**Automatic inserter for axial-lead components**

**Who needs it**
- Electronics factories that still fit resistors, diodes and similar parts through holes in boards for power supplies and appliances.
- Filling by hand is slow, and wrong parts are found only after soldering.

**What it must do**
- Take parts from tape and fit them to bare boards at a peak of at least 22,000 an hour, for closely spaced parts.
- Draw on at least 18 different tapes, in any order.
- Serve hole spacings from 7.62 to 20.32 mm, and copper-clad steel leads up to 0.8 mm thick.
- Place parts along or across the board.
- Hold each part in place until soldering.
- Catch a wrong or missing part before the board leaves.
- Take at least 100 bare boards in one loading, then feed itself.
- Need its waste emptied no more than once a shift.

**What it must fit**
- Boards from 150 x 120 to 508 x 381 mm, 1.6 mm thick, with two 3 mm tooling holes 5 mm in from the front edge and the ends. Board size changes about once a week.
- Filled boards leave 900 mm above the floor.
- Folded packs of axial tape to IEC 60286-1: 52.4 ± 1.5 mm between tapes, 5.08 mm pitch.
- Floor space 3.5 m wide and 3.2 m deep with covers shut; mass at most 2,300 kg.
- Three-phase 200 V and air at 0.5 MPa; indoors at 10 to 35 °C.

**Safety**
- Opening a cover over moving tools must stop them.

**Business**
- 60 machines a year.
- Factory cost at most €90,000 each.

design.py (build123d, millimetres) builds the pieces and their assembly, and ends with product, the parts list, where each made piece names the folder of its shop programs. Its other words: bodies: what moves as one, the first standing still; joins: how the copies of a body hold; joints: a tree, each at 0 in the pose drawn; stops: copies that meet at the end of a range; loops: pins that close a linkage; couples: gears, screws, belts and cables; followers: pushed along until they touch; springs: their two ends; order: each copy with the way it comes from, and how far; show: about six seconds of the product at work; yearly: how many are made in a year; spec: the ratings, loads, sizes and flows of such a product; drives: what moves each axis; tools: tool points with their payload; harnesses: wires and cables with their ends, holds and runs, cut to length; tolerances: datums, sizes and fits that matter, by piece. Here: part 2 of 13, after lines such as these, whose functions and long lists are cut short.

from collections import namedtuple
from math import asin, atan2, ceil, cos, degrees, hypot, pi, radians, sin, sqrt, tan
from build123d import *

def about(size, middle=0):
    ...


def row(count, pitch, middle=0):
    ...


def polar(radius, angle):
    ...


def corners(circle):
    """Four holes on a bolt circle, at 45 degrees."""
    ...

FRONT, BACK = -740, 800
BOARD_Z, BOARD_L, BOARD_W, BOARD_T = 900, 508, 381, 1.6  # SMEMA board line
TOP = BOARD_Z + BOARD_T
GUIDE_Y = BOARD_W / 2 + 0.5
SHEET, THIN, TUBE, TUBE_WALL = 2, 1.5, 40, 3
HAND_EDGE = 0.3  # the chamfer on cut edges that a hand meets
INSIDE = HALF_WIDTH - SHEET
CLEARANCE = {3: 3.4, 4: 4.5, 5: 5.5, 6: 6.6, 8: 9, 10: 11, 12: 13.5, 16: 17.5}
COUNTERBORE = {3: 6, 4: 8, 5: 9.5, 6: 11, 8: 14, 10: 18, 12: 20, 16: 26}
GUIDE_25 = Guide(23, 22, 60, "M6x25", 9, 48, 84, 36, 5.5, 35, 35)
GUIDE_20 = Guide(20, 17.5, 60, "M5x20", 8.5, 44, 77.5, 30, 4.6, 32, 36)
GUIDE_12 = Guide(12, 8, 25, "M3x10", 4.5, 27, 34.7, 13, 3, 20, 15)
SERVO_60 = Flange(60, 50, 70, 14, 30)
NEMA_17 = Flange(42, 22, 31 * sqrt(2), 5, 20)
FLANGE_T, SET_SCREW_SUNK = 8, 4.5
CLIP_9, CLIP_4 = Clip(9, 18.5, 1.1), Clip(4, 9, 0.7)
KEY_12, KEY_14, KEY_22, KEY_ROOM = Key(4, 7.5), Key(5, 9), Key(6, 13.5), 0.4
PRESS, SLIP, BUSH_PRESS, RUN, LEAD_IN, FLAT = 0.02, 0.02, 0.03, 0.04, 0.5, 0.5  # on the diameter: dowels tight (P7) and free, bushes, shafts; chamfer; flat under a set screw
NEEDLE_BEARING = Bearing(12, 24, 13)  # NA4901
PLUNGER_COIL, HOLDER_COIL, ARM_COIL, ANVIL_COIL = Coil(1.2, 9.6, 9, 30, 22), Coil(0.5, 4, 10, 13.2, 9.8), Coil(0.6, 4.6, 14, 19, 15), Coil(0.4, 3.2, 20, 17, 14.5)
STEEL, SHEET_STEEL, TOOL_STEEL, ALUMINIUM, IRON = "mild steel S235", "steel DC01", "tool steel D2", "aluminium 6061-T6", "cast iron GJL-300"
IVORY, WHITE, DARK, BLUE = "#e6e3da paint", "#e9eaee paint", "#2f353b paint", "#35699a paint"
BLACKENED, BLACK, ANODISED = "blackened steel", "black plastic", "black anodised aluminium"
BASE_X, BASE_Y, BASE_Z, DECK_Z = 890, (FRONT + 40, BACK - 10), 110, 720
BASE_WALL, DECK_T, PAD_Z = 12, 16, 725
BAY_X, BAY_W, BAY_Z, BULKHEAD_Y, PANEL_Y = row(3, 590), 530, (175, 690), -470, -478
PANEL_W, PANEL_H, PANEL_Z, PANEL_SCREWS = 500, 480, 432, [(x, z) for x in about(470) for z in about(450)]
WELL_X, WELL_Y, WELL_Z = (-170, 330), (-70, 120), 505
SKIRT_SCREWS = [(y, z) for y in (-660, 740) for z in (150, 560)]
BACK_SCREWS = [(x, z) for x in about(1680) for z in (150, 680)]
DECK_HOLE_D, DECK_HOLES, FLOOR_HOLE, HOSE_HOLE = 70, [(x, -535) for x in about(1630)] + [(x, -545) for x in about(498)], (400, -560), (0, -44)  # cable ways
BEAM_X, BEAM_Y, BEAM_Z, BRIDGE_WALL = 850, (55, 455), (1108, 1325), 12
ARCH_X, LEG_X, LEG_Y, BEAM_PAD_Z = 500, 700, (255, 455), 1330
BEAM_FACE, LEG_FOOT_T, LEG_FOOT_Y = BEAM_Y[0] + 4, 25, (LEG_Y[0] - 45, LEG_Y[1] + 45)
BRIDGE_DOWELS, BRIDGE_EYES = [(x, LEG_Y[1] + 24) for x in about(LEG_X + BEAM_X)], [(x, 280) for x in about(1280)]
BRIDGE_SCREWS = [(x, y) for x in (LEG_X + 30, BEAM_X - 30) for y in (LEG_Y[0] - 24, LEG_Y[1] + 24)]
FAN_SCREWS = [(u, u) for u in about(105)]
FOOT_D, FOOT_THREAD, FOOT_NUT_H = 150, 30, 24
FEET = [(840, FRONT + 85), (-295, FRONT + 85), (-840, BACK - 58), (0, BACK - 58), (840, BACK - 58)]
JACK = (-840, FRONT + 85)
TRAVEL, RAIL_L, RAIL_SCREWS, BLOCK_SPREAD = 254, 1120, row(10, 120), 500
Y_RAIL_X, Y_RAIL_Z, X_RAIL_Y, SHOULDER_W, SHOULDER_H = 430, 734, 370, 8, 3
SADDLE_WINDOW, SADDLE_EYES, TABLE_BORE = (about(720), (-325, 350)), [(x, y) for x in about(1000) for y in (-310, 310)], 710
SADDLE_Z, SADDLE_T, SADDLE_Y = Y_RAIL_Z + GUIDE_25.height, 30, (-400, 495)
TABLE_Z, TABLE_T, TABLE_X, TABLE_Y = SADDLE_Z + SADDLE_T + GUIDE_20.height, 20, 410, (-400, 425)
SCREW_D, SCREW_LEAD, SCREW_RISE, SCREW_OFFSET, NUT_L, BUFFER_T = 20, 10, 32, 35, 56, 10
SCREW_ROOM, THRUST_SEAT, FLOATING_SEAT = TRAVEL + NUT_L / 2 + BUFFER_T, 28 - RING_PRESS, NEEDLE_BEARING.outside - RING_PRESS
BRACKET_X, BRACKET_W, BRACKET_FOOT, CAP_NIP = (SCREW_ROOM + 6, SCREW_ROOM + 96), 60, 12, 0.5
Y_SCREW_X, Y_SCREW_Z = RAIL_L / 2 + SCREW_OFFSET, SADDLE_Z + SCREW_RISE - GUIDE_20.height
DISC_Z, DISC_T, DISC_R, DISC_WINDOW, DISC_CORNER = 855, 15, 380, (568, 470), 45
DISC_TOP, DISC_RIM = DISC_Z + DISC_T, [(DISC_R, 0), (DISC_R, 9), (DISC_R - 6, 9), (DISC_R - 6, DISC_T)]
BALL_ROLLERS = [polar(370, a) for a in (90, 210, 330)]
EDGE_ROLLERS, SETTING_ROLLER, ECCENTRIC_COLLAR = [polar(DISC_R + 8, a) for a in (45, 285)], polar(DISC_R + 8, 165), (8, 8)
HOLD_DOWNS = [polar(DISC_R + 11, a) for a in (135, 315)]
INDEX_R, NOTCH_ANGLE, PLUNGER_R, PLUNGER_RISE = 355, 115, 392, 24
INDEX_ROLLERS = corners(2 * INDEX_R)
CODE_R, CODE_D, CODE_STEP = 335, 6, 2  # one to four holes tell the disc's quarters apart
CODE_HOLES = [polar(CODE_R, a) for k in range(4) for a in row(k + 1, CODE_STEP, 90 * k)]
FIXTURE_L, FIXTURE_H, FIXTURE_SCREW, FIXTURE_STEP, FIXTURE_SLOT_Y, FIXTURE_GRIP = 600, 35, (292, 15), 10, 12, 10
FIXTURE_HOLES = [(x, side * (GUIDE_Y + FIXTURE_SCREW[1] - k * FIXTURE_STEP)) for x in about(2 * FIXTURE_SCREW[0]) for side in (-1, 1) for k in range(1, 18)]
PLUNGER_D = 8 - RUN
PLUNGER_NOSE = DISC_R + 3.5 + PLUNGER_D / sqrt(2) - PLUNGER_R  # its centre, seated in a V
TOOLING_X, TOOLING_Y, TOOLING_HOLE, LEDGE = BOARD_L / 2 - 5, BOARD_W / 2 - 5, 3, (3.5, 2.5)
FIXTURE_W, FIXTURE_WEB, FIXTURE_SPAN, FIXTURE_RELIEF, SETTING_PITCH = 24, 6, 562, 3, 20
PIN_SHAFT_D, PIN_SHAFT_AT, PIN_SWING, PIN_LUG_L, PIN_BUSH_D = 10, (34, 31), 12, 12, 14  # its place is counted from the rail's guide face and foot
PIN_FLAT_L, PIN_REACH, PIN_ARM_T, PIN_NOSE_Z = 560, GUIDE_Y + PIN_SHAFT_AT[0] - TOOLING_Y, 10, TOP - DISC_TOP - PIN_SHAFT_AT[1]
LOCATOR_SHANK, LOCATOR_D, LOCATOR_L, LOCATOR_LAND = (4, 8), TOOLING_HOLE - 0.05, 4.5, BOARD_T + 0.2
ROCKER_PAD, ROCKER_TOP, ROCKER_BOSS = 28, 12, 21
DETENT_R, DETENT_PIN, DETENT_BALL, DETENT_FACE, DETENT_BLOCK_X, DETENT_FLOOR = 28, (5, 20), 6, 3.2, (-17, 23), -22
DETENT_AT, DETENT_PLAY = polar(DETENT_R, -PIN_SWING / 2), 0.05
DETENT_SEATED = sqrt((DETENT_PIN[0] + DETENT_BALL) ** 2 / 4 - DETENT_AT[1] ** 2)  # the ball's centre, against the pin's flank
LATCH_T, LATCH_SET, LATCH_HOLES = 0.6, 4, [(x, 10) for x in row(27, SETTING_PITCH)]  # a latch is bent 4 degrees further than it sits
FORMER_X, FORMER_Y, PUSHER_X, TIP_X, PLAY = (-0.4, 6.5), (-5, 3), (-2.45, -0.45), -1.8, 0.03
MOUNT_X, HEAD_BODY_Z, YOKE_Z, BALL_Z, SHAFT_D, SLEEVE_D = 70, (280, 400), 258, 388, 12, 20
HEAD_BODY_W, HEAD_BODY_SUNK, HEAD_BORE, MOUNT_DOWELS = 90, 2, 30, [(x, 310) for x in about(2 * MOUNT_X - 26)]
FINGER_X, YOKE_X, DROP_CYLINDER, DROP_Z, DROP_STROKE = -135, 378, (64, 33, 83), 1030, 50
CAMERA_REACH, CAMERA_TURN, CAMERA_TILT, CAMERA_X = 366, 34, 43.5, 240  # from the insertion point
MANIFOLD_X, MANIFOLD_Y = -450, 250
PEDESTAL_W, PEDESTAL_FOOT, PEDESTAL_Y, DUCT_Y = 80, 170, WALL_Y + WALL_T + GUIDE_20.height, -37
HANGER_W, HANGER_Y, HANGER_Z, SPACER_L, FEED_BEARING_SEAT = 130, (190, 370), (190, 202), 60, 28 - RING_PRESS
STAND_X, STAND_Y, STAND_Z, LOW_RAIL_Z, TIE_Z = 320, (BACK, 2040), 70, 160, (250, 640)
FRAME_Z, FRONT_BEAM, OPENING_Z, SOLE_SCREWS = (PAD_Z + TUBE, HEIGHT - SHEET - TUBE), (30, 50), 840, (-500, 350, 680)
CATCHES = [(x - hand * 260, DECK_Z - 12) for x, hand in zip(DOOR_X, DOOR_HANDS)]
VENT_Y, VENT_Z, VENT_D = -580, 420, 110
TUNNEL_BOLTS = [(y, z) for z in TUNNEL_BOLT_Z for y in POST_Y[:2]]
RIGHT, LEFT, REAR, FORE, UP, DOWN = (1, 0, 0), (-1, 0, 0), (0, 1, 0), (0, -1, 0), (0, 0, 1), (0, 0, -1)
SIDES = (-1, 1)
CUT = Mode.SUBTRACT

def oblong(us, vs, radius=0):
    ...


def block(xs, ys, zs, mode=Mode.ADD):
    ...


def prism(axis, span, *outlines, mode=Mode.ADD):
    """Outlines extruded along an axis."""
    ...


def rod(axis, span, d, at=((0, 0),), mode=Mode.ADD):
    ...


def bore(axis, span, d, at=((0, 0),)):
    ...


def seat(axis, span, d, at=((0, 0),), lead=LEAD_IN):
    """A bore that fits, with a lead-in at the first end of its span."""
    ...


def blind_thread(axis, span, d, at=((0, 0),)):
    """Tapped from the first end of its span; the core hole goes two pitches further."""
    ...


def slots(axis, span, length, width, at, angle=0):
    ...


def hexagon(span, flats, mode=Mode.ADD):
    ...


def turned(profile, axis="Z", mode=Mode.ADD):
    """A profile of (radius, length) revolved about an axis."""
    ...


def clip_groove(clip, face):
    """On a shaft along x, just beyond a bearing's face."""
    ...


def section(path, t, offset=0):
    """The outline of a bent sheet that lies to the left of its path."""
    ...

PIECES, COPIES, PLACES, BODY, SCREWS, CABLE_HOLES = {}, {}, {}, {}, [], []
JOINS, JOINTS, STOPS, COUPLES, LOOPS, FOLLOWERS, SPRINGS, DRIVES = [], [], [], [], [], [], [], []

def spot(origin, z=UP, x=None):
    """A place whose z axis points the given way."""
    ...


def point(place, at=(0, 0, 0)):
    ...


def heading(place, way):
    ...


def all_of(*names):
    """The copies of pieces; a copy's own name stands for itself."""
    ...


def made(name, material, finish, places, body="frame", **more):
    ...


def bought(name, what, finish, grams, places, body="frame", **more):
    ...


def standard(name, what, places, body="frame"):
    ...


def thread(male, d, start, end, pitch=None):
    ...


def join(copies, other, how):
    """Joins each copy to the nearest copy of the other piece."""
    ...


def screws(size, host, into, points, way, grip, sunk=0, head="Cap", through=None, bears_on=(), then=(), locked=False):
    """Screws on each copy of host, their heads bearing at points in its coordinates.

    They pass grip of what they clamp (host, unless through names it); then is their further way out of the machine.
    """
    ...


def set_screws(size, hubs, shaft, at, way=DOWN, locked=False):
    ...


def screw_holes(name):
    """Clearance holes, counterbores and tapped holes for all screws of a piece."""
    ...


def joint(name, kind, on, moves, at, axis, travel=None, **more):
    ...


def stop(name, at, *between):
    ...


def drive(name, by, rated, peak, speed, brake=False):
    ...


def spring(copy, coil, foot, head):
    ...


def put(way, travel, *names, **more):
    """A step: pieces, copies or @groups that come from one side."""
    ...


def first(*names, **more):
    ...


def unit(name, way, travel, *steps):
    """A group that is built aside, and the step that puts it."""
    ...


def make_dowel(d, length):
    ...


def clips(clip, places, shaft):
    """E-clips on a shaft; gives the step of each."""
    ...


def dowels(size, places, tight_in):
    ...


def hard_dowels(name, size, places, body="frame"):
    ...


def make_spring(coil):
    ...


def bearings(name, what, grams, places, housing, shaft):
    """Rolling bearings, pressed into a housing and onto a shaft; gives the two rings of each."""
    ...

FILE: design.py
def make_coupling(name, outside, length, first_bore, second_bore, keys=()):
    """Disc coupling along z, about its middle."""
    with BuildPart() as coupling:
        rod("Z", about(length), outside)
        turned(oblong((outside / 2 - 1.5, outside), about(length / 6)), mode=CUT)
        bore("Z", (-length / 2, 0), first_bore)
        bore("Z", (0, length / 2), second_bore)
        for side, key in zip(SIDES, keys):
            block(about(key.width), (0, key.top + KEY_ROOM), (0, side * length / 2), CUT)
        screw_holes(name)
    return coupling.part


def make_rail(name, guide, length):
    """Profile rail along x, on its seat."""
    w, h, waist = guide.rail_w / 2, guide.rail_h, guide.rail_w * 0.38
    flank = [(w, 0), (w, 0.3 * h), (waist, 0.42 * h), (waist, 0.6 * h), (w, 0.72 * h), (w, h)]
    with BuildPart() as rail:
        prism("X", about(length), flank + [(-y, z) for y, z in flank[::-1]])
        screw_holes(name)
    return rail.part


def make_rail_block(name, guide):
    w, h, waist = guide.rail_w / 2 + 0.03, guide.rail_h, guide.rail_w * 0.38 + 0.03
    flank = [(w, 0), (w, 0.3 * h), (waist, 0.42 * h), (waist, 0.6 * h), (w, 0.72 * h), (w, h + 0.3)]
    with BuildPart() as carriage:
        block(about(0.7 * guide.block_l), about(guide.block_w), (guide.skirt, guide.height))
        block(about(guide.block_l), about(guide.block_w - 1), (guide.skirt, guide.height - 0.5))  # end caps with wipers
        prism("X", about(guide.block_l), flank + [(-y, z) for y, z in flank[::-1]], mode=CUT)
        if guide is not GUIDE_12:  # grease nipple
            for d, start, end in ((5, 0, 5), (6.5, 5, 9)):
                rod("X", (guide.block_l / 2 + start, guide.block_l / 2 + end), d, [(0, guide.height - 6)])
        screw_holes(name)
    return carriage.part


def rail_screws(rails, into, guide, length):
    """The lightly loaded table rails have a screw at every second pitch."""
    grip, xs = guide.rail_h - guide.sunk, RAIL_SCREWS if length == RAIL_L else row(round(length / guide.pitch), guide.pitch)
    screws(guide.screw, rails, into, [(x, 0, grip) for x in xs], DOWN, grip, guide.sunk)


def block_screws(size, blocks, carried, guide, grip, sunk=0):
    holes = [(x, y, guide.height + grip) for x in about(guide.along) for y in about(guide.across)]
    screws(size, blocks, blocks[0].rpartition("-")[0], holes, DOWN, grip, sunk, through=[carried])


def make_servo(name, flange, gearhead, square, length):
    """Servo motor behind its flange at z = 0, with or without a planetary gearhead."""
    half, corner, start = square / 2, square / 5, -FLANGE_T - gearhead
    flank = [(half, corner - half), (half, half - corner), (half - corner, half - corner), (half - corner, half)]
    with BuildPart() as motor:
        prism("Z", (-FLANGE_T, 0), oblong(about(flange.square), about(flange.square), 4))
        rod("Z", (start, 3), flange.pilot)
        prism("Z", (start - length + 25, start), flank + [(-x, y) for x, y in flank[::-1]] + [(corner - half, corner - half), (corner - half, -half), (half - corner, -half), (half - corner, corner - half)])
        rod("Z", (start - length, start), square - 6)  # encoder
        block((half - 5, half + 12), about(18), (start - length + 4, start - length + 50))  # sockets
        bore("Z", (-30, 3), flange.shaft + 0.1)
        screw_holes(name)
    return motor.part


def make_stepper(name, length, gearhead=0, shaft=NEMA_17.shaft):
    """NEMA 17 stepper behind its face at z = 0."""
    with BuildPart() as motor:
        prism("Z", (-gearhead - length, -gearhead), oblong(about(NEMA_17.square), about(NEMA_17.square), 4))
        rod("Z", (-gearhead - 1, 0), 36)
        rod("Z", (0, 2), NEMA_17.pilot)
        bore("Z", (-30, 2), shaft + 0.1)
        screw_holes(name)
    return motor.part


def make_motor_shaft(d, reach, flat=FLAT):
    with BuildPart() as shaft:
        rod("Z", (-29.95, reach), d)
        block(about(d), (d / 2 - flat, d), (5, reach), CUT)
    return shaft.part


def make_keyed_shaft(flange, key):
    """A gearbox's output shaft with its key."""
    with BuildPart() as shaft:
        rod("Z", (-29.95, flange.reach), flange.shaft)
        prism("Y", (0, key.top), oblong(about(key.width), (6, flange.reach - 2), 0.45 * key.width))
    return shaft.part


def make_key(key, length):
    """DIN 6885 A, along x."""
    with BuildPart() as piece:
        with BuildSketch():
            SlotOverall(length, key.width)
        extrude(amount=key.width)
    return piece.part


def make_tube(name, length, w=TUBE, h=TUBE):
    """Box section along z, about its middle."""
    with BuildPart() as tube:
        with BuildSketch():
            RectangleRounded(w, h, TUBE_WALL + 1)
            RectangleRounded(w - 2 * TUBE_WALL, h - 2 * TUBE_WALL, 1, mode=CUT)
        extrude(amount=length / 2, both=True)
        screw_holes(name)
    return tube.part


def make_plate(name, axis, span, points):
    """A flat piece with nothing but its screw holes."""
    with BuildPart() as plate:
        prism(axis, span, points)
        screw_holes(name)
    return plate.part


def make_handed(name, blank, side):
    """The right-hand blank or its mirror image, with its screw holes."""
    shape = blank if side > 0 else mirror(blank, Plane.YZ)
    with BuildPart() as piece:
        add(shape)
        screw_holes(name)
    return piece.part


def make_cylinder(name, square, length, rod_d, stroke):
    """Compact air cylinder, standing on z = 0."""
    with BuildPart() as cylinder:
        prism("Z", (0, length), oblong(about(square), about(square), 4))
        bore("Z", (length - stroke - 18, length), rod_d + 0.06)
        screw_holes(name)
    return cylinder.part


def make_piston_rod(name, length, rod_d, stroke, reach):
    with BuildPart() as piston:
        rod("Z", (length - stroke - 18, reach), rod_d)
        screw_holes(name)
    return piston.part


def make_guided_cylinder(name, size, rod_d):
    """Air cylinder with two guide rods, behind its face at z = 0."""
    w, t, length = size
    with BuildPart() as cylinder:
        prism("Z", (-length, 0), oblong(about(w), about(t), 2))
        bore("Z", (4 - length, 0), rod_d + 0.06, [(x, 0) for x in about(w - 2.2 * rod_d)])
        screw_holes(name)
    return cylinder.part


def make_guided_slide(name, size, rod_d, plate):
    """Its rods and end plate, drawn in."""
    w, t, length = size
    with BuildPart() as slide:
        block(about(w - 2), about(t - 2), (0, plate))
        rod("Z", (6 - length, 0), rod_d, [(x, 0) for x in about(w - 2.2 * rod_d)])
        screw_holes(name)
    return slide.part


def make_bent(name, axis, span, path, t):
    """A sheet of one bent section, with its screw holes."""
    return make_plate(name, axis, span, section(path, t))


# ================================================================ Base, feet and bridge
# Machined pads: (xs, ys, top) on deck and beam, (xs, zs) on the beam's front.
RAIL_PADS = [(about(39, x), about(RAIL_L + 20), Y_RAIL_Z) for x in about(2 * Y_RAIL_X)]
RAIL_SHOULDER = about(SHOULDER_W, Y_RAIL_X + (GUIDE_25.rail_w + SHOULDER_W) / 2)
DECK_PADS = [*((about(BRACKET_W + 10, Y_SCREW_X), ys, Y_SCREW_Z - SCREW_RISE) for ys in ((-BRACKET_X[1], -BRACKET_X[0]), (SCREW_ROOM - 5, SCREW_ROOM + 25))),
             *(((side * (INSIDE - TUBE), side * BASE_X), (BASE_Y[0] + 12, BASE_Y[1] - 12), PAD_Z) for side in SIDES), (about(2 * (INSIDE - TUBE)), (BASE_Y[0], BASE_Y[0] + 30), PAD_Z)]
LEG_PADS = [((side * LEG_X, side * (INSIDE - TUBE)), (LEG_FOOT_Y[0] - 5, LEG_FOOT_Y[1] + 5), PAD_Z) for side in SIDES]
WELL_PAD = (about(PEDESTAL_FOOT + 10), (-50, 95), WELL_Z)
SIDE_BOSSES, BACK_BOSSES = SKIRT_SCREWS + TUNNEL_BOLTS[:2], BACK_SCREWS + [(x, z) for x in about(2 * STAND_X) for z in TIE_Z]
PANEL_BOSSES, SCREW_PAD, FOOT_BOSS = [(bay + x, PANEL_Z + z) for bay in BAY_X for x, z in PANEL_SCREWS], 32, (80, 50)
BEAM_PADS = [((-55, 90), (BEAM_FACE, 280), BEAM_PAD_Z), (about(220, MANIFOLD_X), about(90, MANIFOLD_Y), BEAM_PAD_Z), *((about(60, x), about(60, y), BEAM_PAD_Z) for x, y in BRIDGE_EYES)]
FRONT_PADS = [(about(2 * MOUNT_X + 10), BEAM_Z), *((about(w, x), (BEAM_Z[0], BEAM_Z[0] + 100)) for x, w in ((FINGER_X, 90), (YOKE_X, 90), (CAMERA_X, 60)))]


def base_casting(stock=0):
    """Ribbed grey-iron box, open below, with three electrical bays in front and a well for the clinch unit"""
    wall, under = BASE_WALL, DECK_Z - DECK_T
    inner_x, room_y = about(2 * (BASE_X - wall)), (BULKHEAD_Y + wall, BASE_Y[1] - wall)
    windows = [oblong(about(280, y), (220, 500), 60) for y in (30, 500)]
    pads = lambda places, size=SCREW_PAD: [oblong(about(size, u), about(size, v)) for u, v in places]
    with BuildPart() as base:
        prism("Z", (BASE_Z, DECK_Z), oblong(about(2 * BASE_X), BASE_Y, 12))
        prism("Z", (BASE_Z + 20, under), oblong(inner_x, room_y, 20), mode=CUT)
        prism("Z", (BASE_Z, BASE_Z + 20), oblong(about(2 * BASE_X - 120), (room_y[0] + 30, BASE_Y[1] - 60), 40), mode=CUT)
        for x in about(2 * Y_RAIL_X):  # a rib under each rail
            prism("Y", room_y, [(x - 6, BASE_Z), (x + 6, BASE_Z), (x + 6, under, 8), (x + 20, under), (x + 20, DECK_Z), (x - 20, DECK_Z), (x - 20, under), (x - 6, under, 8)])
        block(inner_x, about(12, LEG_Y[0]), (under - 160, under))
        prism("X", about(2 * BASE_X), *windows, mode=CUT)  # core windows, which also take the slings
        prism("Y", (BASE_Y[0] + wall, BULKHEAD_Y), *(oblong(about(BAY_W + 42, x), (BASE_Z + wall, under), 12) for x in BAY_X), mode=CUT)
        prism("Y", (BASE_Y[0], BASE_Y[0] + wall), *(oblong(about(BAY_W, x), BAY_Z, 12) for x in BAY_X), mode=CUT)
        bore("X", about(2 * BASE_X), VENT_D, [(VENT_Y, VENT_Z)])  # cooling air and cables from bay to bay
        prism("Z", (WELL_Z - 25, under), oblong((WELL_X[0] - wall, WELL_X[1] + wall), (WELL_Y[0] - wall, WELL_Y[1] + wall), 34))
        prism("Z", (WELL_Z - 5, DECK_Z), oblong(WELL_X, WELL_Y, 20), mode=CUT)
        block(*WELL_PAD[:2], (WELL_Z - 5, WELL_Z + stock))
        bore("Z", (WELL_Z - 25, WELL_Z + stock), 50, [HOSE_HOLE])
        for xs, ys, top in RAIL_PADS + DECK_PADS + LEG_PADS:  # seats of rails, screw brackets, cabinet frame, guard and bridge
            block(xs, ys, (DECK_Z, top + stock))
        prism("Z", (under, DECK_Z + 2), oblong(about(32, Y_SCREW_X), about(64, -sum(BRACKET_X) / 2), 10), mode=CUT)  # the motor's pad is cored out
        for side in SIDES:
            prism("Z", (under - 8, under), *pads((side * x, y) for x, y in BRIDGE_SCREWS))
            prism("Z", (under - 16, under), *pads((side * (BASE_X - SCREW_PAD / 2 - 2), y) for y in SOLE_SCREWS))
            prism("X", (side * BASE_X, side * (INSIDE + stock)), *pads(SIDE_BOSSES))
        prism("Y", (BASE_Y[1], BACK - SHEET + stock), *pads(BACK_BOSSES))
        prism("Y", (PANEL_Y - stock, BULKHEAD_Y), *pads(PANEL_BOSSES))
        prism("Z", (BASE_Z, BASE_Z + FOOT_BOSS[1]), *pads([*FEET, JACK], FOOT_BOSS[0]))  # they run into the walls, and leave no thin sand
        bore("Z", (under, DECK_Z), DECK_HOLE_D, DECK_HOLES)
        bore("Z", (BASE_Z, BASE_Z + wall), 40, [FLOOR_HOLE])
    return base.part


def make_base():
    casting = base_casting()
    with BuildPart() as base:
        add(casting)
        seats = [face for face in base.faces().filter_by(Axis.Z) if face.center().Z > DECK_Z + 1 and face.normal_at().Z > 0]
        sides = base.faces().filter_by(Axis.X).group_by(Axis.X)
        bosses = [*sides[0], *sides[-1], *base.faces().filter_by(Axis.Y).group_by(Axis.Y)[-1]]
        chamfer([edge for pad in seats + bosses for edge in pad.edges()], HAND_EDGE)  # the rims of the milled pads
        block(RAIL_SHOULDER, RAIL_PADS[1][1], (Y_RAIL_Z - HAND_EDGE, Y_RAIL_Z + SHOULDER_H))  # the right rail is the reference
        for side in SIDES:
            bore("X", (side * BASE_X, side * (BASE_X - 20)), 4, [(VENT_Y + y, VENT_Z - side * z) for y, z in FAN_SCREWS])
        blind_thread("Z", (BASE_Z, BASE_Z + FOOT_BOSS[1] + 8), FOOT_THREAD, [*FEET, JACK])
        bore("Z", (DECK_Z - DECK_T, PAD_Z), 12 - PRESS, BRIDGE_DOWELS)
        blind_thread("Y", (BASE_Y[0], BASE_Y[0] + 12), 6, CATCHES)
        screw_holes("Base")
        mouths = [edge for edge in base.edges().group_by(Axis.Z)[0] if edge.is_closed and round(2 * edge.radius) != FOOT_THREAD]
        chamfer(mouths, HAND_EDGE)  # the plain holes in the underside
    return base.part


def make_foot(pad, d, length):
    """Levelling foot: a domed pad and its stud."""
    with BuildPart() as foot:
        turned([(0, 0), (pad / 2, 0, pad / 40), (pad / 2, 0.13 * pad, pad / 15), (0.2 * pad, 0.26 * pad), (0.2 * pad, 0.4 * pad), (d / 2, 0.4 * pad), (d / 2, length), (0, length)])
        hexagon((0.4 * pad, 0.52 * pad), 1.5 * d + 1)
    return foot.part


def make_jack_bolt():
    with BuildPart() as bolt:
        rod("Z", (0, BASE_Z + 45), FOOT_THREAD)
        hexagon((6, 40), 36)
    return bolt.part


def make_diamond_pin():
    """Locates the bridge across its length only."""
    pin = make_dowel(12, 50)
    with BuildPart() as relieved:
        add(pin)
        prism("Z", (PAD_Z - DECK_Z + DECK_T, 50), *([(side * 4.5, 0), (side * 1.5, 6), (side * 7, 6), (side * 7, -6), (side * 1.5, -6)] for side in SIDES), mode=CUT)
    return relieved.part


def bridge_casting(stock=0):
    """Hollow beam on two legs that stand behind the board line."""
    wall, (low, high) = BRIDGE_WALL, BEAM_Z
    with BuildPart() as bridge:
        prism("X", about(2 * BEAM_X), [(BEAM_FACE, low, 8), (BEAM_Y[1], low), (BEAM_Y[1], high, 8), (BEAM_FACE, high, 8)])
        for side in SIDES:
            leg = [(ARCH_X, low), (LEG_X, low - 110, 40), (LEG_X, PAD_Z), (BEAM_X, PAD_Z), (BEAM_X, low)]
            core = [(ARCH_X + 4, low + wall), (LEG_X + wall, low - 103, 52), (LEG_X + wall, PAD_Z - stock), (BEAM_X - wall, PAD_Z - stock), (BEAM_X - wall, low + wall)]
            prism("Y", LEG_Y, [(side * x, *rest) for x, *rest in leg])
            block((side * LEG_X, side * BEAM_X), LEG_FOOT_Y, (PAD_Z - stock, PAD_Z + LEG_FOOT_T))
            prism("Y", (LEG_Y[0] + wall, LEG_Y[1] - wall), [(side * x, *rest) for x, *rest in core], mode=CUT)
        for xs in ((wall - BEAM_X, -186), about(348), (186, BEAM_X - wall)):  # three rooms between two ribs
            prism("X", xs, oblong((BEAM_FACE + wall, BEAM_Y[1] - wall), (low + wall, high - wall), 6), mode=CUT)
        prism("Y", (BEAM_Y[1] - wall, BEAM_Y[1]), *(oblong(about(220, x), (low + 50, high - 50), 40) for x in row(5, 335)), mode=CUT)
        for xs, zs in FRONT_PADS:  # head, cylinders and camera
            block(xs, (BEAM_Y[0] - stock, BEAM_FACE + wall), zs)
        for xs, ys, top in BEAM_PADS:  # head drive, valves and eye bolts
            block(xs, ys, (high - wall, top + stock))
        rod("Z", (high - 22, high), 44, BRIDGE_EYES)
        block(about(HANGER_W), HANGER_Y, (TOP + HANGER_Z[1] - stock, low))
    return bridge.part


def make_bridge():
    casting = bridge_casting()
    with BuildPart() as bridge:
        add(casting)
        bore("Z", (BEAM_Z[1] - 22, BEAM_PAD_Z), 16, BRIDGE_EYES)
        bore("Z", (PAD_Z, PAD_Z + LEG_FOOT_T), 12 + SLIP, BRIDGE_DOWELS)
        bore("Y", (BEAM_Y[0], BEAM_FACE + BRIDGE_WALL), 8 - PRESS, [(x, TOP + z) for x, z in MOUNT_DOWELS])
        screw_holes("Bridge")
    return bridge.part


made("Base", IRON, DARK, Pos(), threads=[thread(False, FOOT_THREAD, (x, y, BASE_Z), (x, y, BASE_Z + 50)) for x, y in (*FEET, JACK)] + [thread(False, 6, (x, BASE_Y[0], z), (x, BASE_Y[0] + 12, z)) for x, z in CATCHES])
STUD = [thread(True, FOOT_THREAD, (0, 0, 80), (0, 0, BASE_Z + 45))]
bought("Levelling foot", "levelling foot M30, pad 150, 20 kN", "#33302f paint", 3600, [Pos(x, y, 0) for x, y in FEET], threads=STUD)
bought("Jack bolt", "levelling bolt M30 x 155", BLACKENED, 950, Pos(*JACK, 0), threads=STUD)
bought("Foot nut", "hexagon nut M30", BLACKENED, 220, [Pos(x, y, BASE_Z - FOOT_NUT_H) for x, y in (*FEET, JACK)], threads=[thread(False, FOOT_THREAD, (0, 0, 0), (0, 0, FOOT_NUT_H))])
made("Bridge", IRON, DARK, Pos(), threads=[thread(False, 16, (x, y, BEAM_PAD_Z), (x, y, BEAM_Z[1] - 22)) for x, y in BRIDGE_EYES])
dowels("12x50", Pos(*BRIDGE_DOWELS[0], DECK_Z - DECK_T), "Base")
join(bought("Diamond pin", "diamond locating pin 12 x 50, hardened and ground to m6", "steel", 38, Pos(*BRIDGE_DOWELS[1], DECK_Z - DECK_T)), "Base", "press")
for side in SIDES:
    screws("M16x50", "Bridge", "Base", [(side * x, y, PAD_Z + LEG_FOOT_T) for x, y in BRIDGE_SCREWS], DOWN, LEG_FOOT_T, then=[(0, 0, 10), (side * 250, 0, 0)])

BASE_STEPS = [first("Base")]
for k, spindle in enumerate(all_of("Levelling foot", "Jack bolt"), 1):
    BASE_STEPS += unit(f"foot {k}", DOWN, 60, first(spindle), put(UP, 80, f"Foot nut-{k}"))


# ================================================================ XY table and rotary disc
# Reference shoulders (xs, ys): on the saddle for the front rail, under it for the right blocks, under the table for the front blocks.
X_RAIL_SHOULDER = (about(RAIL_L), about(SHOULDER_W, -X_RAIL_Y - (GUIDE_20.rail_w + SHOULDER_W) / 2))
Y_BLOCK_SHOULDER = (about(SHOULDER_W, Y_RAIL_X + (GUIDE_25.block_w + SHOULDER_W) / 2), SADDLE_Y)
X_BLOCK_SHOULDER = (about(2 * TABLE_X), (TABLE_Y[0], -X_RAIL_Y - GUIDE_20.block_w / 2))


def make_saddle():
    """Open frame: the clinch unit stands up through it."""
    with BuildPart() as saddle:
        prism("Z", (0, SADDLE_T), oblong(about(RAIL_L), SADDLE_Y, 10))
        prism("Z", (0, SADDLE_T), oblong(*SADDLE_WINDOW, 40), mode=CUT)
        block(*X_RAIL_SHOULDER, (SADDLE_T, SADDLE_T + SHOULDER_H))
        block(*Y_BLOCK_SHOULDER, (-SHOULDER_H, 0))
        bore("Z", (0, SADDLE_T), 10, SADDLE_EYES)
        screw_holes("Saddle")
    return saddle.part


def make_table_plate():
    with BuildPart() as plate:
        prism("Z", (-SHOULDER_H, TABLE_T), oblong(about(2 * TABLE_X), TABLE_Y, 40))
        block(about(2 * TABLE_X), (X_BLOCK_SHOULDER[1][1], TABLE_Y[1]), (-SHOULDER_H, 0), CUT)
        bore("Z", (0, TABLE_T), TABLE_BORE)
        bore("Z", (TABLE_T - 9, TABLE_T), 15 - BUSH_PRESS, BALL_ROLLERS)
        bore("Z", (0, TABLE_T), 6, EDGE_ROLLERS)
        bore("Z", (0, TABLE_T), ECCENTRIC_COLLAR[0], [SETTING_ROLLER])
        bore("Z", (0, TABLE_T - ECCENTRIC_COLLAR[1]), 18, [SETTING_ROLLER])
        screw_holes("Table plate")
    return plate.part


def make_ball_screw():
    """Along x about the middle of its travel, the driven end toward +x."""
    with BuildPart() as screw:
        rod("X", about(2 * SCREW_ROOM), SCREW_D)
        rod("X", about(2 * BRACKET_X[0]), 16)
        rod("X", (-BRACKET_X[0] - NEEDLE_BEARING.width - 4, BRACKET_X[0] + 32), NEEDLE_BEARING.bore)
        rod("X", (BRACKET_X[0], BRACKET_X[0] + 52), 10)
        block((BRACKET_X[0] + 38, BRACKET_X[0] + 52), about(10), (5 - FLAT, 5), CUT)
        clip_groove(CLIP_9, -BRACKET_X[0] - NEEDLE_BEARING.width)
    return screw.part


def make_ball_nut():
    with BuildPart() as nut:
        rod("X", (NUT_L / 2 - 10, NUT_L / 2), 58)
        block(about(NUT_L), about(58), about(44), Mode.INTERSECT)
        rod("X", about(NUT_L), 35.96)
        bore("X", about(NUT_L), SCREW_D + 0.1)
        screw_holes("Ball nut")
    return nut.part


def make_nut_bracket():
    """Its tongue reaches under the plate that it moves."""
    ledge, xs = GUIDE_20.height - SCREW_RISE, (NUT_L / 2 - 50, NUT_L / 2 - 10)
    with BuildPart() as bracket:
        prism("X", xs, [(30, -26), (30, 26), (-30, 26), (-30, ledge), (-72, ledge), (-72, -26)])
        seat("X", xs[::-1], 36)
        screw_holes("Nut bracket")
    return bracket.part


def make_motor_bracket():
    """Carries the paired thrust bearings and the 60 mm servo flange in line. The pair stands proud of its seat, so that the cap clamps its outer rings."""
    (x0, x1), floor = BRACKET_X, BRACKET_FOOT - SCREW_RISE
    with BuildPart() as bracket:
        prism("Y", about(BRACKET_W), [(x0 + CAP_NIP, -SCREW_RISE), (x1, -SCREW_RISE), (x1, 30), (x1 - 10, 30), (x1 - 10, floor), (x0 + 20, floor), (x0 + 20, 30), (x0 + CAP_NIP, 30)])
        seat("X", (x0 + CAP_NIP, x0 + 16), THRUST_SEAT)
        bore("X", (x0, x0 + 20), 24)
        bore("X", (x1 - 10, x1), 36)
        seat("X", (x1, x1 - 4), SERVO_60.pilot + RUN)
        screw_holes("Motor bracket")
    return bracket.part


def make_bearing_cap():
    with BuildPart() as cap:
        rod("X", (0, 6), 48)
        bore("X", (0, 6), 23)
        screw_holes("Bearing cap")
    return cap.part


def make_end_bracket():
    """Carries the floating bearing, whose needles let the screw grow as it warms."""
    flank = [(BRACKET_W / 2, -SCREW_RISE), (BRACKET_W / 2, BRACKET_FOOT - SCREW_RISE), (18, BRACKET_FOOT - SCREW_RISE), (18, 20)]
    with BuildPart() as bracket:
        prism("X", (-12, 10), flank + [(-y, z) for y, z in flank[::-1]])
        seat("X", (10, 10 + SCREW_ROOM - BRACKET_X[0] - NEEDLE_BEARING.width), FLOATING_SEAT)
        bore("X", (-12, 10), 20)
        screw_holes("End bracket")
    return bracket.part


def screw_axis(axis, place, on, moves, seat, carried):
    """One table axis: servo, coupling, ball screw, bearings and buffers. Gives its steps."""
    rotor, ahead, back, (x0, x1) = f"{axis} screw", heading(place, RIGHT), heading(place, LEFT), BRACKET_X
    along = lambda x, way=RIGHT: place * spot((x, 0, 0), way)
    (bracket,) = made("Motor bracket", STEEL, BLACKENED, place, on)
    (cap,) = made("Bearing cap", STEEL, BLACKENED, place * Pos(SCREW_ROOM, 0, 0), on)
    (end,) = made("End bracket", STEEL, BLACKENED, place * Pos(-SCREW_ROOM - 10, 0, 0), on)
    (holder,) = made("Nut bracket", STEEL, BLACKENED, place, moves)
    what = "ground ball screw 20 x 10, C5, preloaded flange nut with wipers"
    (screw,) = bought("Ball screw", what, "steel", 1500, place, rotor, threads=[thread(True, 12, (x0 + 16 - CAP_NIP, 0, 0), (x0 + 32, 0, 0), 1)])
    (nut,) = bought("Ball nut", what, "steel", 380, place, moves)
    (lock,) = bought("Bearing nut", "precision lock nut M12x1", BLACKENED, 12, along(x0 + 16), rotor, threads=[thread(False, 12, (0, 0, 0), (0, 0, 12), 1)])
    buffers = bought("Travel buffer", "urethane buffer ring 30 x 22 x 10", "black rubber", 4, [along(SCREW_ROOM, LEFT), along(-SCREW_ROOM)], on, material="rubber PU")
    what = "AC servo motor 400 W 200 V, 1.27 N m, 3000 rpm, absolute encoder"
    motor = bought("Table servo", what, BLACK, 1100, along(x1, LEFT) * Rot(0, 0, -90 * (axis == "x")), on)
    motor += bought("Table servo shaft", what, "steel", 75, along(x1, LEFT) * Rot(0, 0, 180), rotor)
    (coupling,) = bought("Table coupling", "disc coupling 30 x 38, bores 10 and 14", "aluminium", 60, along(x0 + 56), rotor)
    fixed = bearings("Thrust bearing", "angular contact ball bearing 7001, 12 x 28 x 8", 22, [along(x0 + 8), along(x0)], bracket, screw)
    (floating,) = bearings("Floating bearing", "needle roller bearing NA4901, 12 x 24 x 13", 26, [along(-x0, LEFT)], end, screw)
    JOINS.extend([[buffers[0], cap, "glue"], [buffers[1], end, "glue"]])
    set_screws("M5x6", coupling, screw, (0, 11 - FLAT, -12), FORE, locked=True)
    set_screws("M5x6", coupling, motor[1], (0, 13 - FLAT, 12), FORE, locked=True)
    floor = BRACKET_FOOT - SCREW_RISE
    screws("M6x25", [bracket], seat, [(x, y, floor) for x in (x0 + 28, x1 - 18) for y in about(46)], DOWN, BRACKET_FOOT)
    screws("M6x25", [end], seat, [(0, y, floor) for y in about(48)], DOWN, BRACKET_FOOT)
    screws("M4x16", [cap], bracket, [(0, *polar(19.5, a)) for a in (90, 210, 330)], RIGHT, 6 + CAP_NIP)
    screws("M4x16", motor[:1], bracket, [(x, y, -FLANGE_T) for x, y in corners(SERVO_60.circle)], UP, FLANGE_T)
    screws("M5x20", [nut], holder, [(NUT_L / 2, *polar(23.5, a)) for a in (30, 150, 210, 330)], LEFT, 10)
    grip, thick = 13, SADDLE_T if carried == "Saddle" else TABLE_T
    screws("M6x25", [holder], holder, [(x, y, GUIDE_20.height - SCREW_RISE + grip) for x in about(24, -2) for y in (-46, -63)], DOWN, grip, thick - grip, through=[carried])
    name = f"{axis} axis"
    way = RIGHT if axis == "x" else REAR
    sense = round(ahead.dot(Vector(way)))
    joint(name, "slide", on, moves, (0, 0, point(place).Z), way, about(2 * TRAVEL))
    joint(rotor, "hinge", on, rotor, point(place), way)
    COUPLES.append({"follows": rotor, "drive": name, "ratio": -360 / SCREW_LEAD, "between": [screw, nut], "unit": True})
    stop(name, sense * TRAVEL, nut, buffers[0])
    stop(name, -sense * TRAVEL, nut, buffers[1])
    drive(name, motor, 715, 2150, 368)
    # The floating bearing is pressed on while the screw's bare driven end stands on the anvil.
    spindle = unit(f"{axis} spindle", back, 90, first(screw, nut), put(back, 360, holder), put(back, 40, buffers[1]), put(back, 30, *floating),
                   *clips(CLIP_9, [along(-x0 - NEEDLE_BEARING.width, LEFT)], screw))
    return unit(f"{axis} drive", UP, 150, first(bracket), *(put(back, 30, *pair) for pair in fixed), put(back, 20, cap), put(back, 20, buffers[0]), *spindle,
                put(ahead, 90, lock), put(back, 30, end), put(ahead, 70, coupling), put(ahead, 50, *motor))


def make_rotary_disc():
    """The hold-downs reach into the rebate at its rim. For narrower boards both rails are moved along the rows of tapped holes."""
    with BuildPart() as disc:
        turned([(0, 0), *DISC_RIM, (0, DISC_T)])
        prism("Z", (0, DISC_T), oblong(about(DISC_WINDOW[0]), about(DISC_WINDOW[1]), DISC_CORNER), mode=CUT)
        bore("Z", (0, DISC_T), CODE_D, CODE_HOLES)
        bore("Z", (0, DISC_T), 6, INDEX_ROLLERS)
        bore("Z", (0, DISC_T), 5, FIXTURE_HOLES)
        screw_holes("Rotary disc")
    return disc.part


def make_cam_follower(neck):
    with BuildPart() as follower:
        rod("Z", (-12, 0), 6)
        rod("Z", (0, neck), 11)
        rod("Z", (neck, neck + 11), 16)
        hexagon((neck + 8, neck + 11), 3, CUT)
    return follower.part


def make_eccentric_follower():
    """Turned by its socket until the disc runs without play, then locked by its nut."""
    plain, (d, length) = make_cam_follower(3), ECCENTRIC_COLLAR
    with BuildPart() as follower:
        add(plain)
        rod("Z", (-16, 0), 6)
        rod("Z", (0.5 - length, 0), d - SLIP)
    return follower.part


def make_ball_roller():
    with BuildPart() as roller:
        rod("Z", (-9, 0), 15)
        rod("Z", (0, 2), 17)
        Sphere(DISC_Z - TABLE_Z - TABLE_T)
    return roller.part


def make_hold_down():
    lip = DISC_Z + 9.2 - TABLE_Z - TABLE_T
    with BuildPart() as button:
        turned([(0, 0), (10, 0), (10, lip), (16, lip), (16, 19.5), (0, 19.5)])
        screw_holes("Hold down")
    return button.part


def make_notch_block():
    """A V between two ramps, low enough to pass under the conveyors; x points outward from the disc's rim."""
    flank = [(-22, 18), (2, 18), (8, 6), (8, 4.5)]
    return make_plate("Notch block", "Z", (0, 8), flank + [(3.5, 0, 3.2)] + [(x, -y) for x, y in flank[::-1]])


def make_plunger_block():
    """Along x from its face toward the disc."""
    with BuildPart() as housing:
        block((0, 42), about(40), (-PLUNGER_RISE, 9))
        bore("X", (0, 42), 8)
        bore("X", (10, 42), 10.2)
        bore("X", (33, 42), 12)
        screw_holes("Plunger block")
    return housing.part


def make_plunger():
    """Its round nose seats in a V of the disc."""
    r = PLUNGER_D / 2
    with BuildPart() as plunger:
        turned([(0, PLUNGER_NOSE - r), (r, PLUNGER_NOSE - r, r), (r, 10.5), (5, 10.5), (5, 13.5), (4.5, 14), (0, 14)], "X")
    return plunger.part


def make_plunger_spring():
    return make_spring(PLUNGER_COIL)

def make_board_rail():
    """The guide face lies at y = 0, the board on the thin ledge in front of it. Between its feet it is hollowed, so that the clinch reaches under it.
    Slots set it to any width, and the latches move along their row. The lugs of either rail can carry the pin shaft.
    """
    ledge, (wide, thick), ends = BOARD_Z - DISC_TOP, LEDGE, [(side * FIXTURE_SCREW[0], FIXTURE_SLOT_Y) for side in SIDES]
    (y, z), web = PIN_SHAFT_AT, FIXTURE_W - FIXTURE_WEB
    with BuildPart() as rail:
        prism("X", about(FIXTURE_L), [(0, 0), (FIXTURE_W, 0), (FIXTURE_W, FIXTURE_H), (0, FIXTURE_H), (0, ledge), (-wide, ledge), (-wide, ledge - thick), (0, ledge - thick)])
        for side in SIDES:
            outer, inner = side * FIXTURE_L / 2, side * (FIXTURE_L / 2 - PIN_LUG_L)
            block((inner, outer), (FIXTURE_W, y + 10), (0, z + 10))
            prism("Z", (0, FIXTURE_H), [(outer, web), (outer, y), (inner, y), (inner, FIXTURE_W, 7.5), (inner - side * 9, FIXTURE_W), (inner - side * 9, web)])
            seat("X", (outer, inner - side * 9), PIN_BUSH_D, [PIN_SHAFT_AT], 0.3)
        prism("Z", (0, ledge - thick), oblong(about(FIXTURE_SPAN), (-web, web), 7.5), mode=CUT)
        block(about(FIXTURE_SPAN), (0, y), (0, FIXTURE_RELIEF), CUT)
        prism("Z", (ledge, FIXTURE_H), *([(side * FIXTURE_L / 2, 0), (side * FIXTURE_L / 2, 2), (side * (FIXTURE_L / 2 - 12), 0)] for side in SIDES), mode=CUT)  # lead-ins
        bore("Z", (ledge - thick, FIXTURE_H), 3, LATCH_HOLES)
        for floor, width in ((0, CLEARANCE[5]), (FIXTURE_GRIP, COUNTERBORE[5])):
            slots("Z", (floor, FIXTURE_H), FIXTURE_STEP + width, width, ends, 90)
        screw_holes("Board rail")
    return rail.part


def make_pin_shaft():
    """The set screws of both arms bear on its flat, so that they stay in line wherever they are set."""
    with BuildPart() as shaft:
        rod("X", about(FIXTURE_L), PIN_SHAFT_D)
        chamfer(shaft.edges().filter_by(GeomType.CIRCLE), LEAD_IN)
        block(about(PIN_FLAT_L), about(PIN_SHAFT_D), (PIN_SHAFT_D / 2 - FLAT, PIN_SHAFT_D), CUT)
    return shaft.part


def make_pin_arm():
    """Reaches over the rail. Its nose clamps the board, and carries a pin through the tooling hole."""
    inner, outer = about(8, -PIN_REACH)
    with BuildPart() as arm:
        prism("X", about(PIN_ARM_T), [(9, -9, 8), (9, 14, 3), (-15, 14), (inner, 10, 1), (inner, PIN_NOSE_Z), (outer, PIN_NOSE_Z), (outer, 7, 3.2), (-9, 7, 3.2), (-9, -9, 8)])
        bore("X", about(PIN_ARM_T), PIN_SHAFT_D + SLIP)
        bore("Z", (PIN_NOSE_Z, 14), LOCATOR_SHANK[0] - PRESS, [(0, -PIN_REACH)])
        screw_holes("Pin arm")
    return arm.part


def make_locating_pin():
    """Its taper draws the board in from 1 off; its land then fills the tooling hole."""
    d, length = LOCATOR_SHANK
    with BuildPart() as pin:
        turned([(0, -LOCATOR_L), (0.5, -LOCATOR_L), (LOCATOR_D / 2, -LOCATOR_LAND), (LOCATOR_D / 2, 0), (d / 2, 0), (d / 2, length - 0.4), (d / 2 - 0.4, length), (0, length)])
    return pin.part


def make_pin_rocker():
    """The transfer finger presses its inner end to drive the pins in, and its outer end to draw them; its heel then meets the rail."""
    heel = [tuple(Vector(FIXTURE_W - PIN_SHAFT_AT[0], z).rotate(Axis.Z, PIN_SWING))[:2] for z in (-5, -14)]
    with BuildPart() as rocker:
        prism("X", about(PIN_ARM_T), [(ROCKER_BOSS, -9, 3), (ROCKER_BOSS, 9, 3.2), (30, 9), (30, ROCKER_TOP, 1), (-30, ROCKER_TOP, 1), (-30, 7), (heel[0][0], 7, 3.2), *heel])
        bore("X", about(PIN_ARM_T), PIN_SHAFT_D + SLIP)
        bore("Y", (0, ROCKER_BOSS), DETENT_PIN[0] - PRESS)
        screw_holes("Pin rocker")
    return rocker.part


def make_detent_block():
    """A fork round the rocker. Its plunger presses on one flank or the other of the rocker's pin, and holds the locating pins in or out."""
    (low, high), gap, back = DETENT_BLOCK_X, (PIN_ARM_T + DETENT_PLAY) / 2, FIXTURE_W - PIN_SHAFT_AT[0]
    with BuildPart() as fork:
        prism("Y", (back, DETENT_R + 8), [(low, -27), (high, -27), (high, 9), (gap, 9), (gap, DETENT_FLOOR), (-gap, DETENT_FLOOR), (-gap, 9), (low, 9)])
        bore("X", DETENT_BLOCK_X, PIN_SHAFT_D + PLAY)
        bore("X", (gap, high), 10, [DETENT_AT])
        screw_holes("Detent block")
    return fork.part


def make_detent_plunger():
    """Its ball stands out of the face at z = 0."""
    with BuildPart() as plunger:
        rod("Z", (0, 19), 10)
        bore("Z", (0, 8), DETENT_BALL + 0.1)
        hexagon((15, 19), 5, CUT)
    return plunger.part


def make_board_latch():
    """A leaf whose V rides up 1.6 on the incoming board, and presses it onto the ledge with 5 N."""
    drop = TOP - DISC_TOP - FIXTURE_H
    with BuildPart() as latch:
        prism("Y", (-8, -2), section([(-15, 0), (18, 0, 2.5), (41, drop - 0.09, 3.1), (49, drop + 3)], LATCH_T))
        block(about(30), (-2, 16), (0, LATCH_T))
        screw_holes("Board latch")
    return latch.part


def make_work_board(count=1):
    with BuildPart() as board:
        block(about(BOARD_L), about(BOARD_W), (0, count * BOARD_T))
        bore("Z", (0, count * BOARD_T), TOOLING_HOLE, [(x, -TOOLING_Y) for x in about(2 * TOOLING_X)])
    return board.part


what = "profile rail guide size 25 x 1120 with two blocks"
bought("Y rail", what, "steel", 3600, [spot((x, 0, Y_RAIL_Z), UP, REAR) for x in about(2 * Y_RAIL_X)])
bought("Y block", what, "steel", 450, [spot((x, y, Y_RAIL_Z), UP, REAR) for x in about(2 * Y_RAIL_X) for y in about(BLOCK_SPREAD)], "saddle")
made("Saddle", ALUMINIUM, ANODISED, Pos(0, 0, SADDLE_Z), "saddle", threads=[thread(False, 10, (x, y, 0), (x, y, SADDLE_T)) for x, y in SADDLE_EYES])
what = "profile rail guide size 20 x 1120 with two blocks"
bought("X rail", what, "steel", 2480, [Pos(0, y, SADDLE_Z + SADDLE_T) for y in about(2 * X_RAIL_Y)], "saddle")
bought("X block", what, "steel", 300, [Pos(x, y, SADDLE_Z + SADDLE_T) for y in about(2 * X_RAIL_Y) for x in about(BLOCK_SPREAD)], "table")
made("Table plate", ALUMINIUM, ANODISED, Pos(0, 0, TABLE_Z), "table", threads=[thread(False, 6, (x, y, 0), (x, y, TABLE_T)) for x, y in EDGE_ROLLERS])
rail_screws("Y rail", "Base", GUIDE_25, RAIL_L)
rail_screws("X rail", "Saddle", GUIDE_20, RAIL_L)
block_screws("M6x25", all_of("Y block"), "Saddle", GUIDE_25, 18, SADDLE_T - 18)
block_screws("M5x20", all_of("X block"), "Table plate", GUIDE_20, 14, TABLE_T - 14)
Y_DRIVE_STEPS = screw_axis("y", spot((Y_SCREW_X, 0, Y_SCREW_Z), UP, FORE), "frame", "saddle", "Base", "Saddle")
X_DRIVE_STEPS = screw_axis("x", Pos(0, TABLE_Y[1] + SCREW_OFFSET, SADDLE_Z + SADDLE_T + SCREW_RISE), "saddle", "table", "Saddle", "Table plate")

ON_TABLE, ROLLER_STUD = TABLE_Z + TABLE_T, [thread(True, 6, (0, 0, 0), (0, 0, -12))]
bought("Ball roller", "press-in ball roller 15 x 9, 250 N", "steel", 14, [Pos(x, y, ON_TABLE) for x, y in BALL_ROLLERS], "table")
bought("Edge bearing", "cam follower 16 x 11, stud M6", "steel", 19, [Pos(x, y, ON_TABLE) for x, y in EDGE_ROLLERS], "table", threads=ROLLER_STUD)
bought("Eccentric bearing", "cam follower 16 x 11 with eccentric collar, throw 0.4, stud M6", "steel", 21, Pos(*SETTING_ROLLER, ON_TABLE), "table", threads=[thread(True, 6, (0, 0, -7.5), (0, 0, -16))])
standard("Eccentric nut", "ISO4032 M6", spot((*SETTING_ROLLER, ON_TABLE - ECCENTRIC_COLLAR[1]), DOWN), "table")
made("Hold down", "bronze CuSn12", "bronze", [Pos(x, y, ON_TABLE) for x, y in HOLD_DOWNS], "table")
made("Rotary disc", ALUMINIUM, ANODISED, Pos(0, 0, DISC_Z), "disc", threads=[thread(False, 6, (x, y, 0), (x, y, DISC_T)) for x, y in INDEX_ROLLERS])
bought("Index roller", "cam follower 16 x 11 with spacer, stud M6", BLACKENED, 27, [Pos(x, y, DISC_TOP) for x, y in INDEX_ROLLERS], "disc", threads=ROLLER_STUD)
made("Notch block", "tool steel O1", BLACKENED, [Rot(0, 0, NOTCH_ANGLE + 90 * k) * Pos(DISC_R, 0, DISC_TOP) for k in range(4)], "disc")
PLUNGER = Rot(0, 0, NOTCH_ANGLE) * Pos(PLUNGER_R, 0, ON_TABLE + PLUNGER_RISE)
made("Plunger block", STEEL, BLACKENED, PLUNGER, "table", threads=[thread(False, 12, (33, 0, 0), (42, 0, 0))])
made("Plunger", "tool steel O1", "steel", PLUNGER, "plunger")
made("Plunger spring", "spring steel", "steel", PLUNGER * spot((36, 0, 0), LEFT), "table")
bought("Plunger plug", "socket screw plug M12 x 6", BLACKENED, 4, PLUNGER * spot((42, 0, 0), RIGHT), "table", threads=[thread(True, 12, (0, 0, 0), (0, 0, -6))])
made("Board rail", ALUMINIUM, ANODISED, [Rot(0, 0, a) * Pos(0, GUIDE_Y, DISC_TOP) for a in (180, 0)], "disc")
PIN_SHAFT = PLACES["Board rail-1"] * Pos(0, *PIN_SHAFT_AT)
LINK_BUSH = ("Link bush", "sintered bronze bush 10 x 14 x 10", "bronze", 5)
bought(*LINK_BUSH, [PIN_SHAFT * spot((side * FIXTURE_L / 2, 0, 0), (-side, 0, 0)) for side in SIDES], "disc")
made("Pin shaft", "hardened shaft steel", "steel", PIN_SHAFT, "pins")
made("Pin arm", "steel C45", BLACKENED, [PIN_SHAFT * Pos(x, 0, 0) for x in about(2 * TOOLING_X)], "pins")
made("Locating pin", "tool steel O1", "steel", [PLACES[arm] * Pos(0, -PIN_REACH, PIN_NOSE_Z) for arm in all_of("Pin arm")], "pins")
made("Pin rocker", "steel C45", BLACKENED, PIN_SHAFT, "pins")
(DETENT_DOWEL,) = hard_dowels("Dowel 5x20", DETENT_PIN, PIN_SHAFT * spot((0, DETENT_R + 2.5, 0), FORE), "pins")
made("Detent block", "bronze CuSn12", "bronze", PIN_SHAFT, "disc", threads=[thread(False, 10, (PIN_ARM_T / 2, *DETENT_AT), (DETENT_BLOCK_X[1], *DETENT_AT))])
what = "ball spring plunger M10 x 19 with a locking patch, ball 6, stroke 2, 24 to 45 N"
bought("Detent plunger", what, BLACKENED, 7, PIN_SHAFT * spot((DETENT_FACE, *DETENT_AT), RIGHT), "disc", threads=[thread(True, 10, (0, 0, 0), (0, 0, 19))])
bought("Detent ball", what, "steel", 1, PIN_SHAFT * Pos(DETENT_SEATED, *DETENT_AT), "detent ball")
made("Board latch", "stainless spring steel 301", "steel", [Pos(x, GUIDE_Y, DISC_TOP + FIXTURE_H) for x in about(340)], "disc", flexible=True)
bought("Work board", "bare circuit board 508 x 381 x 1.6", "#1f3d2e plastic", 570, Pos(0, 0, BOARD_Z), "disc", prop=True)
join("Ball roller", "Table plate", "press")
join("Link bush", "Board rail", "press")
join("Locating pin", "Pin arm", "press")
join(DETENT_DOWEL, "Pin rocker", "press")
join("Board rail", "Work board", "rests")
screws("M6x25", "Hold down", "Table plate", [(0, 0, 13)], DOWN, 13, 6.5)
screws("M4x16", "Notch block", "Rotary disc", [(-15, y, 3.5) for y in about(22)], DOWN, 3.5, 4.5)
screws("M6x25", "Plunger block", "Table plate", [(21, y, 13 - PLUNGER_RISE) for y in about(26)], DOWN, 13, PLUNGER_RISE - 4)
screws("M5x20", "Board rail", "Rotary disc", [(side * FIXTURE_SCREW[0], FIXTURE_SCREW[1], FIXTURE_GRIP) for side in SIDES], DOWN, FIXTURE_GRIP, FIXTURE_H - FIXTURE_GRIP)
screws("M3x8", "Board latch", "Board rail", [(x, LATCH_HOLES[0][1], LATCH_T) for x in about(SETTING_PITCH)], DOWN, LATCH_T, head="Button")
screws("M4x25", "Detent block", "Board rail", [(x, FIXTURE_W - PIN_SHAFT_AT[0] + 19, -17) for x in about(22)], FORE, 19, DETENT_R - 1)
for hub in ("Pin arm", "Pin rocker"):
    set_screws("M5x6", hub, "Pin shaft", (0, 0, PIN_SHAFT_D / 2 - FLAT + 6), locked=True)
# The yoke holds an index roller while the table runs a quarter circle, so the table's servos turn the disc.
joint("disc", "hinge", "table", "disc", (0, 0, DISC_Z), UP, holds_by=["Plunger-1", "Notch block-1"])
joint("plunger", "slide", "table", "plunger", point(PLUNGER), heading(PLUNGER, RIGHT), (-0.5, 3))
FOLLOWERS.append({"joint": "plunger", "between": ["Plunger-1", *all_of("Notch block")], "toward": -1})
spring("Plunger spring-1", PLUNGER_COIL, "table", "plunger")
# The table brings either end of the rocker under the transfer finger, whose cylinder so works the locating pins.
joint("pins", "hinge", "disc", "pins", point(PIN_SHAFT), heading(PIN_SHAFT, LEFT), (0, PIN_SWING), holds_by=["Detent ball-1", DETENT_DOWEL])
stop("pins", 0, "Pin arm-1", "Work board-1")
stop("pins", PIN_SWING, "Pin rocker-1", "Board rail-1")
joint("detent ball", "slide", "disc", "detent ball", point(PLACES["Detent ball-1"]), heading(PIN_SHAFT, RIGHT), (-0.45, 1.55))
FOLLOWERS.append({"joint": "detent ball", "between": ["Detent ball-1", DETENT_DOWEL], "toward": -1})

OUTWARD = heading(PLUNGER, RIGHT)
TABLE_STEPS = [
    put(UP, 60, "Y rail"), put(FORE, 900, "Y block"), *Y_DRIVE_STEPS, put(UP, 250, "Saddle"),
    put(UP, 100, "X rail"), put(LEFT, 900, "X block"), *X_DRIVE_STEPS,
    *unit("table", UP, 150, first("Table plate"), put(UP, 20, "Ball roller", "Edge bearing", "Eccentric bearing"), put(UP, 60, "Rotary disc"), put(DOWN, 20, "Eccentric nut"), put(UP, 40, "Hold down")),
    put(UP, 40, "Notch block", "Index roller", "Board rail-2"),
    *unit("pin rail", UP, 40, first("Board rail-1"), put(UP, 30, "Work board"), put(RIGHT, 20, "Link bush-1"), put(LEFT, 20, "Link bush-2"), put(FORE, 20, "Detent block"),
          *unit("pin rocker", UP, 40, first("Pin rocker"), put(FORE, 30, DETENT_DOWEL)),
          *(step for k in (1, 2) for step in unit(f"pin arm {k}", UP, 30, first(f"Pin arm-{k}"), put(DOWN, 20, f"Locating pin-{k}"))),
          put(LEFT, FIXTURE_L + 10, "Pin shaft"), put(LEFT, 30, "Detent plunger", "Detent ball")),
    put(UP, 60, "Plunger block"), put(OUTWARD, 60, "Plunger"), put(OUTWARD, 40, "Plunger spring"), put(OUTWARD, 20, "Plunger plug"),
    put(UP, 20, "Board latch")]
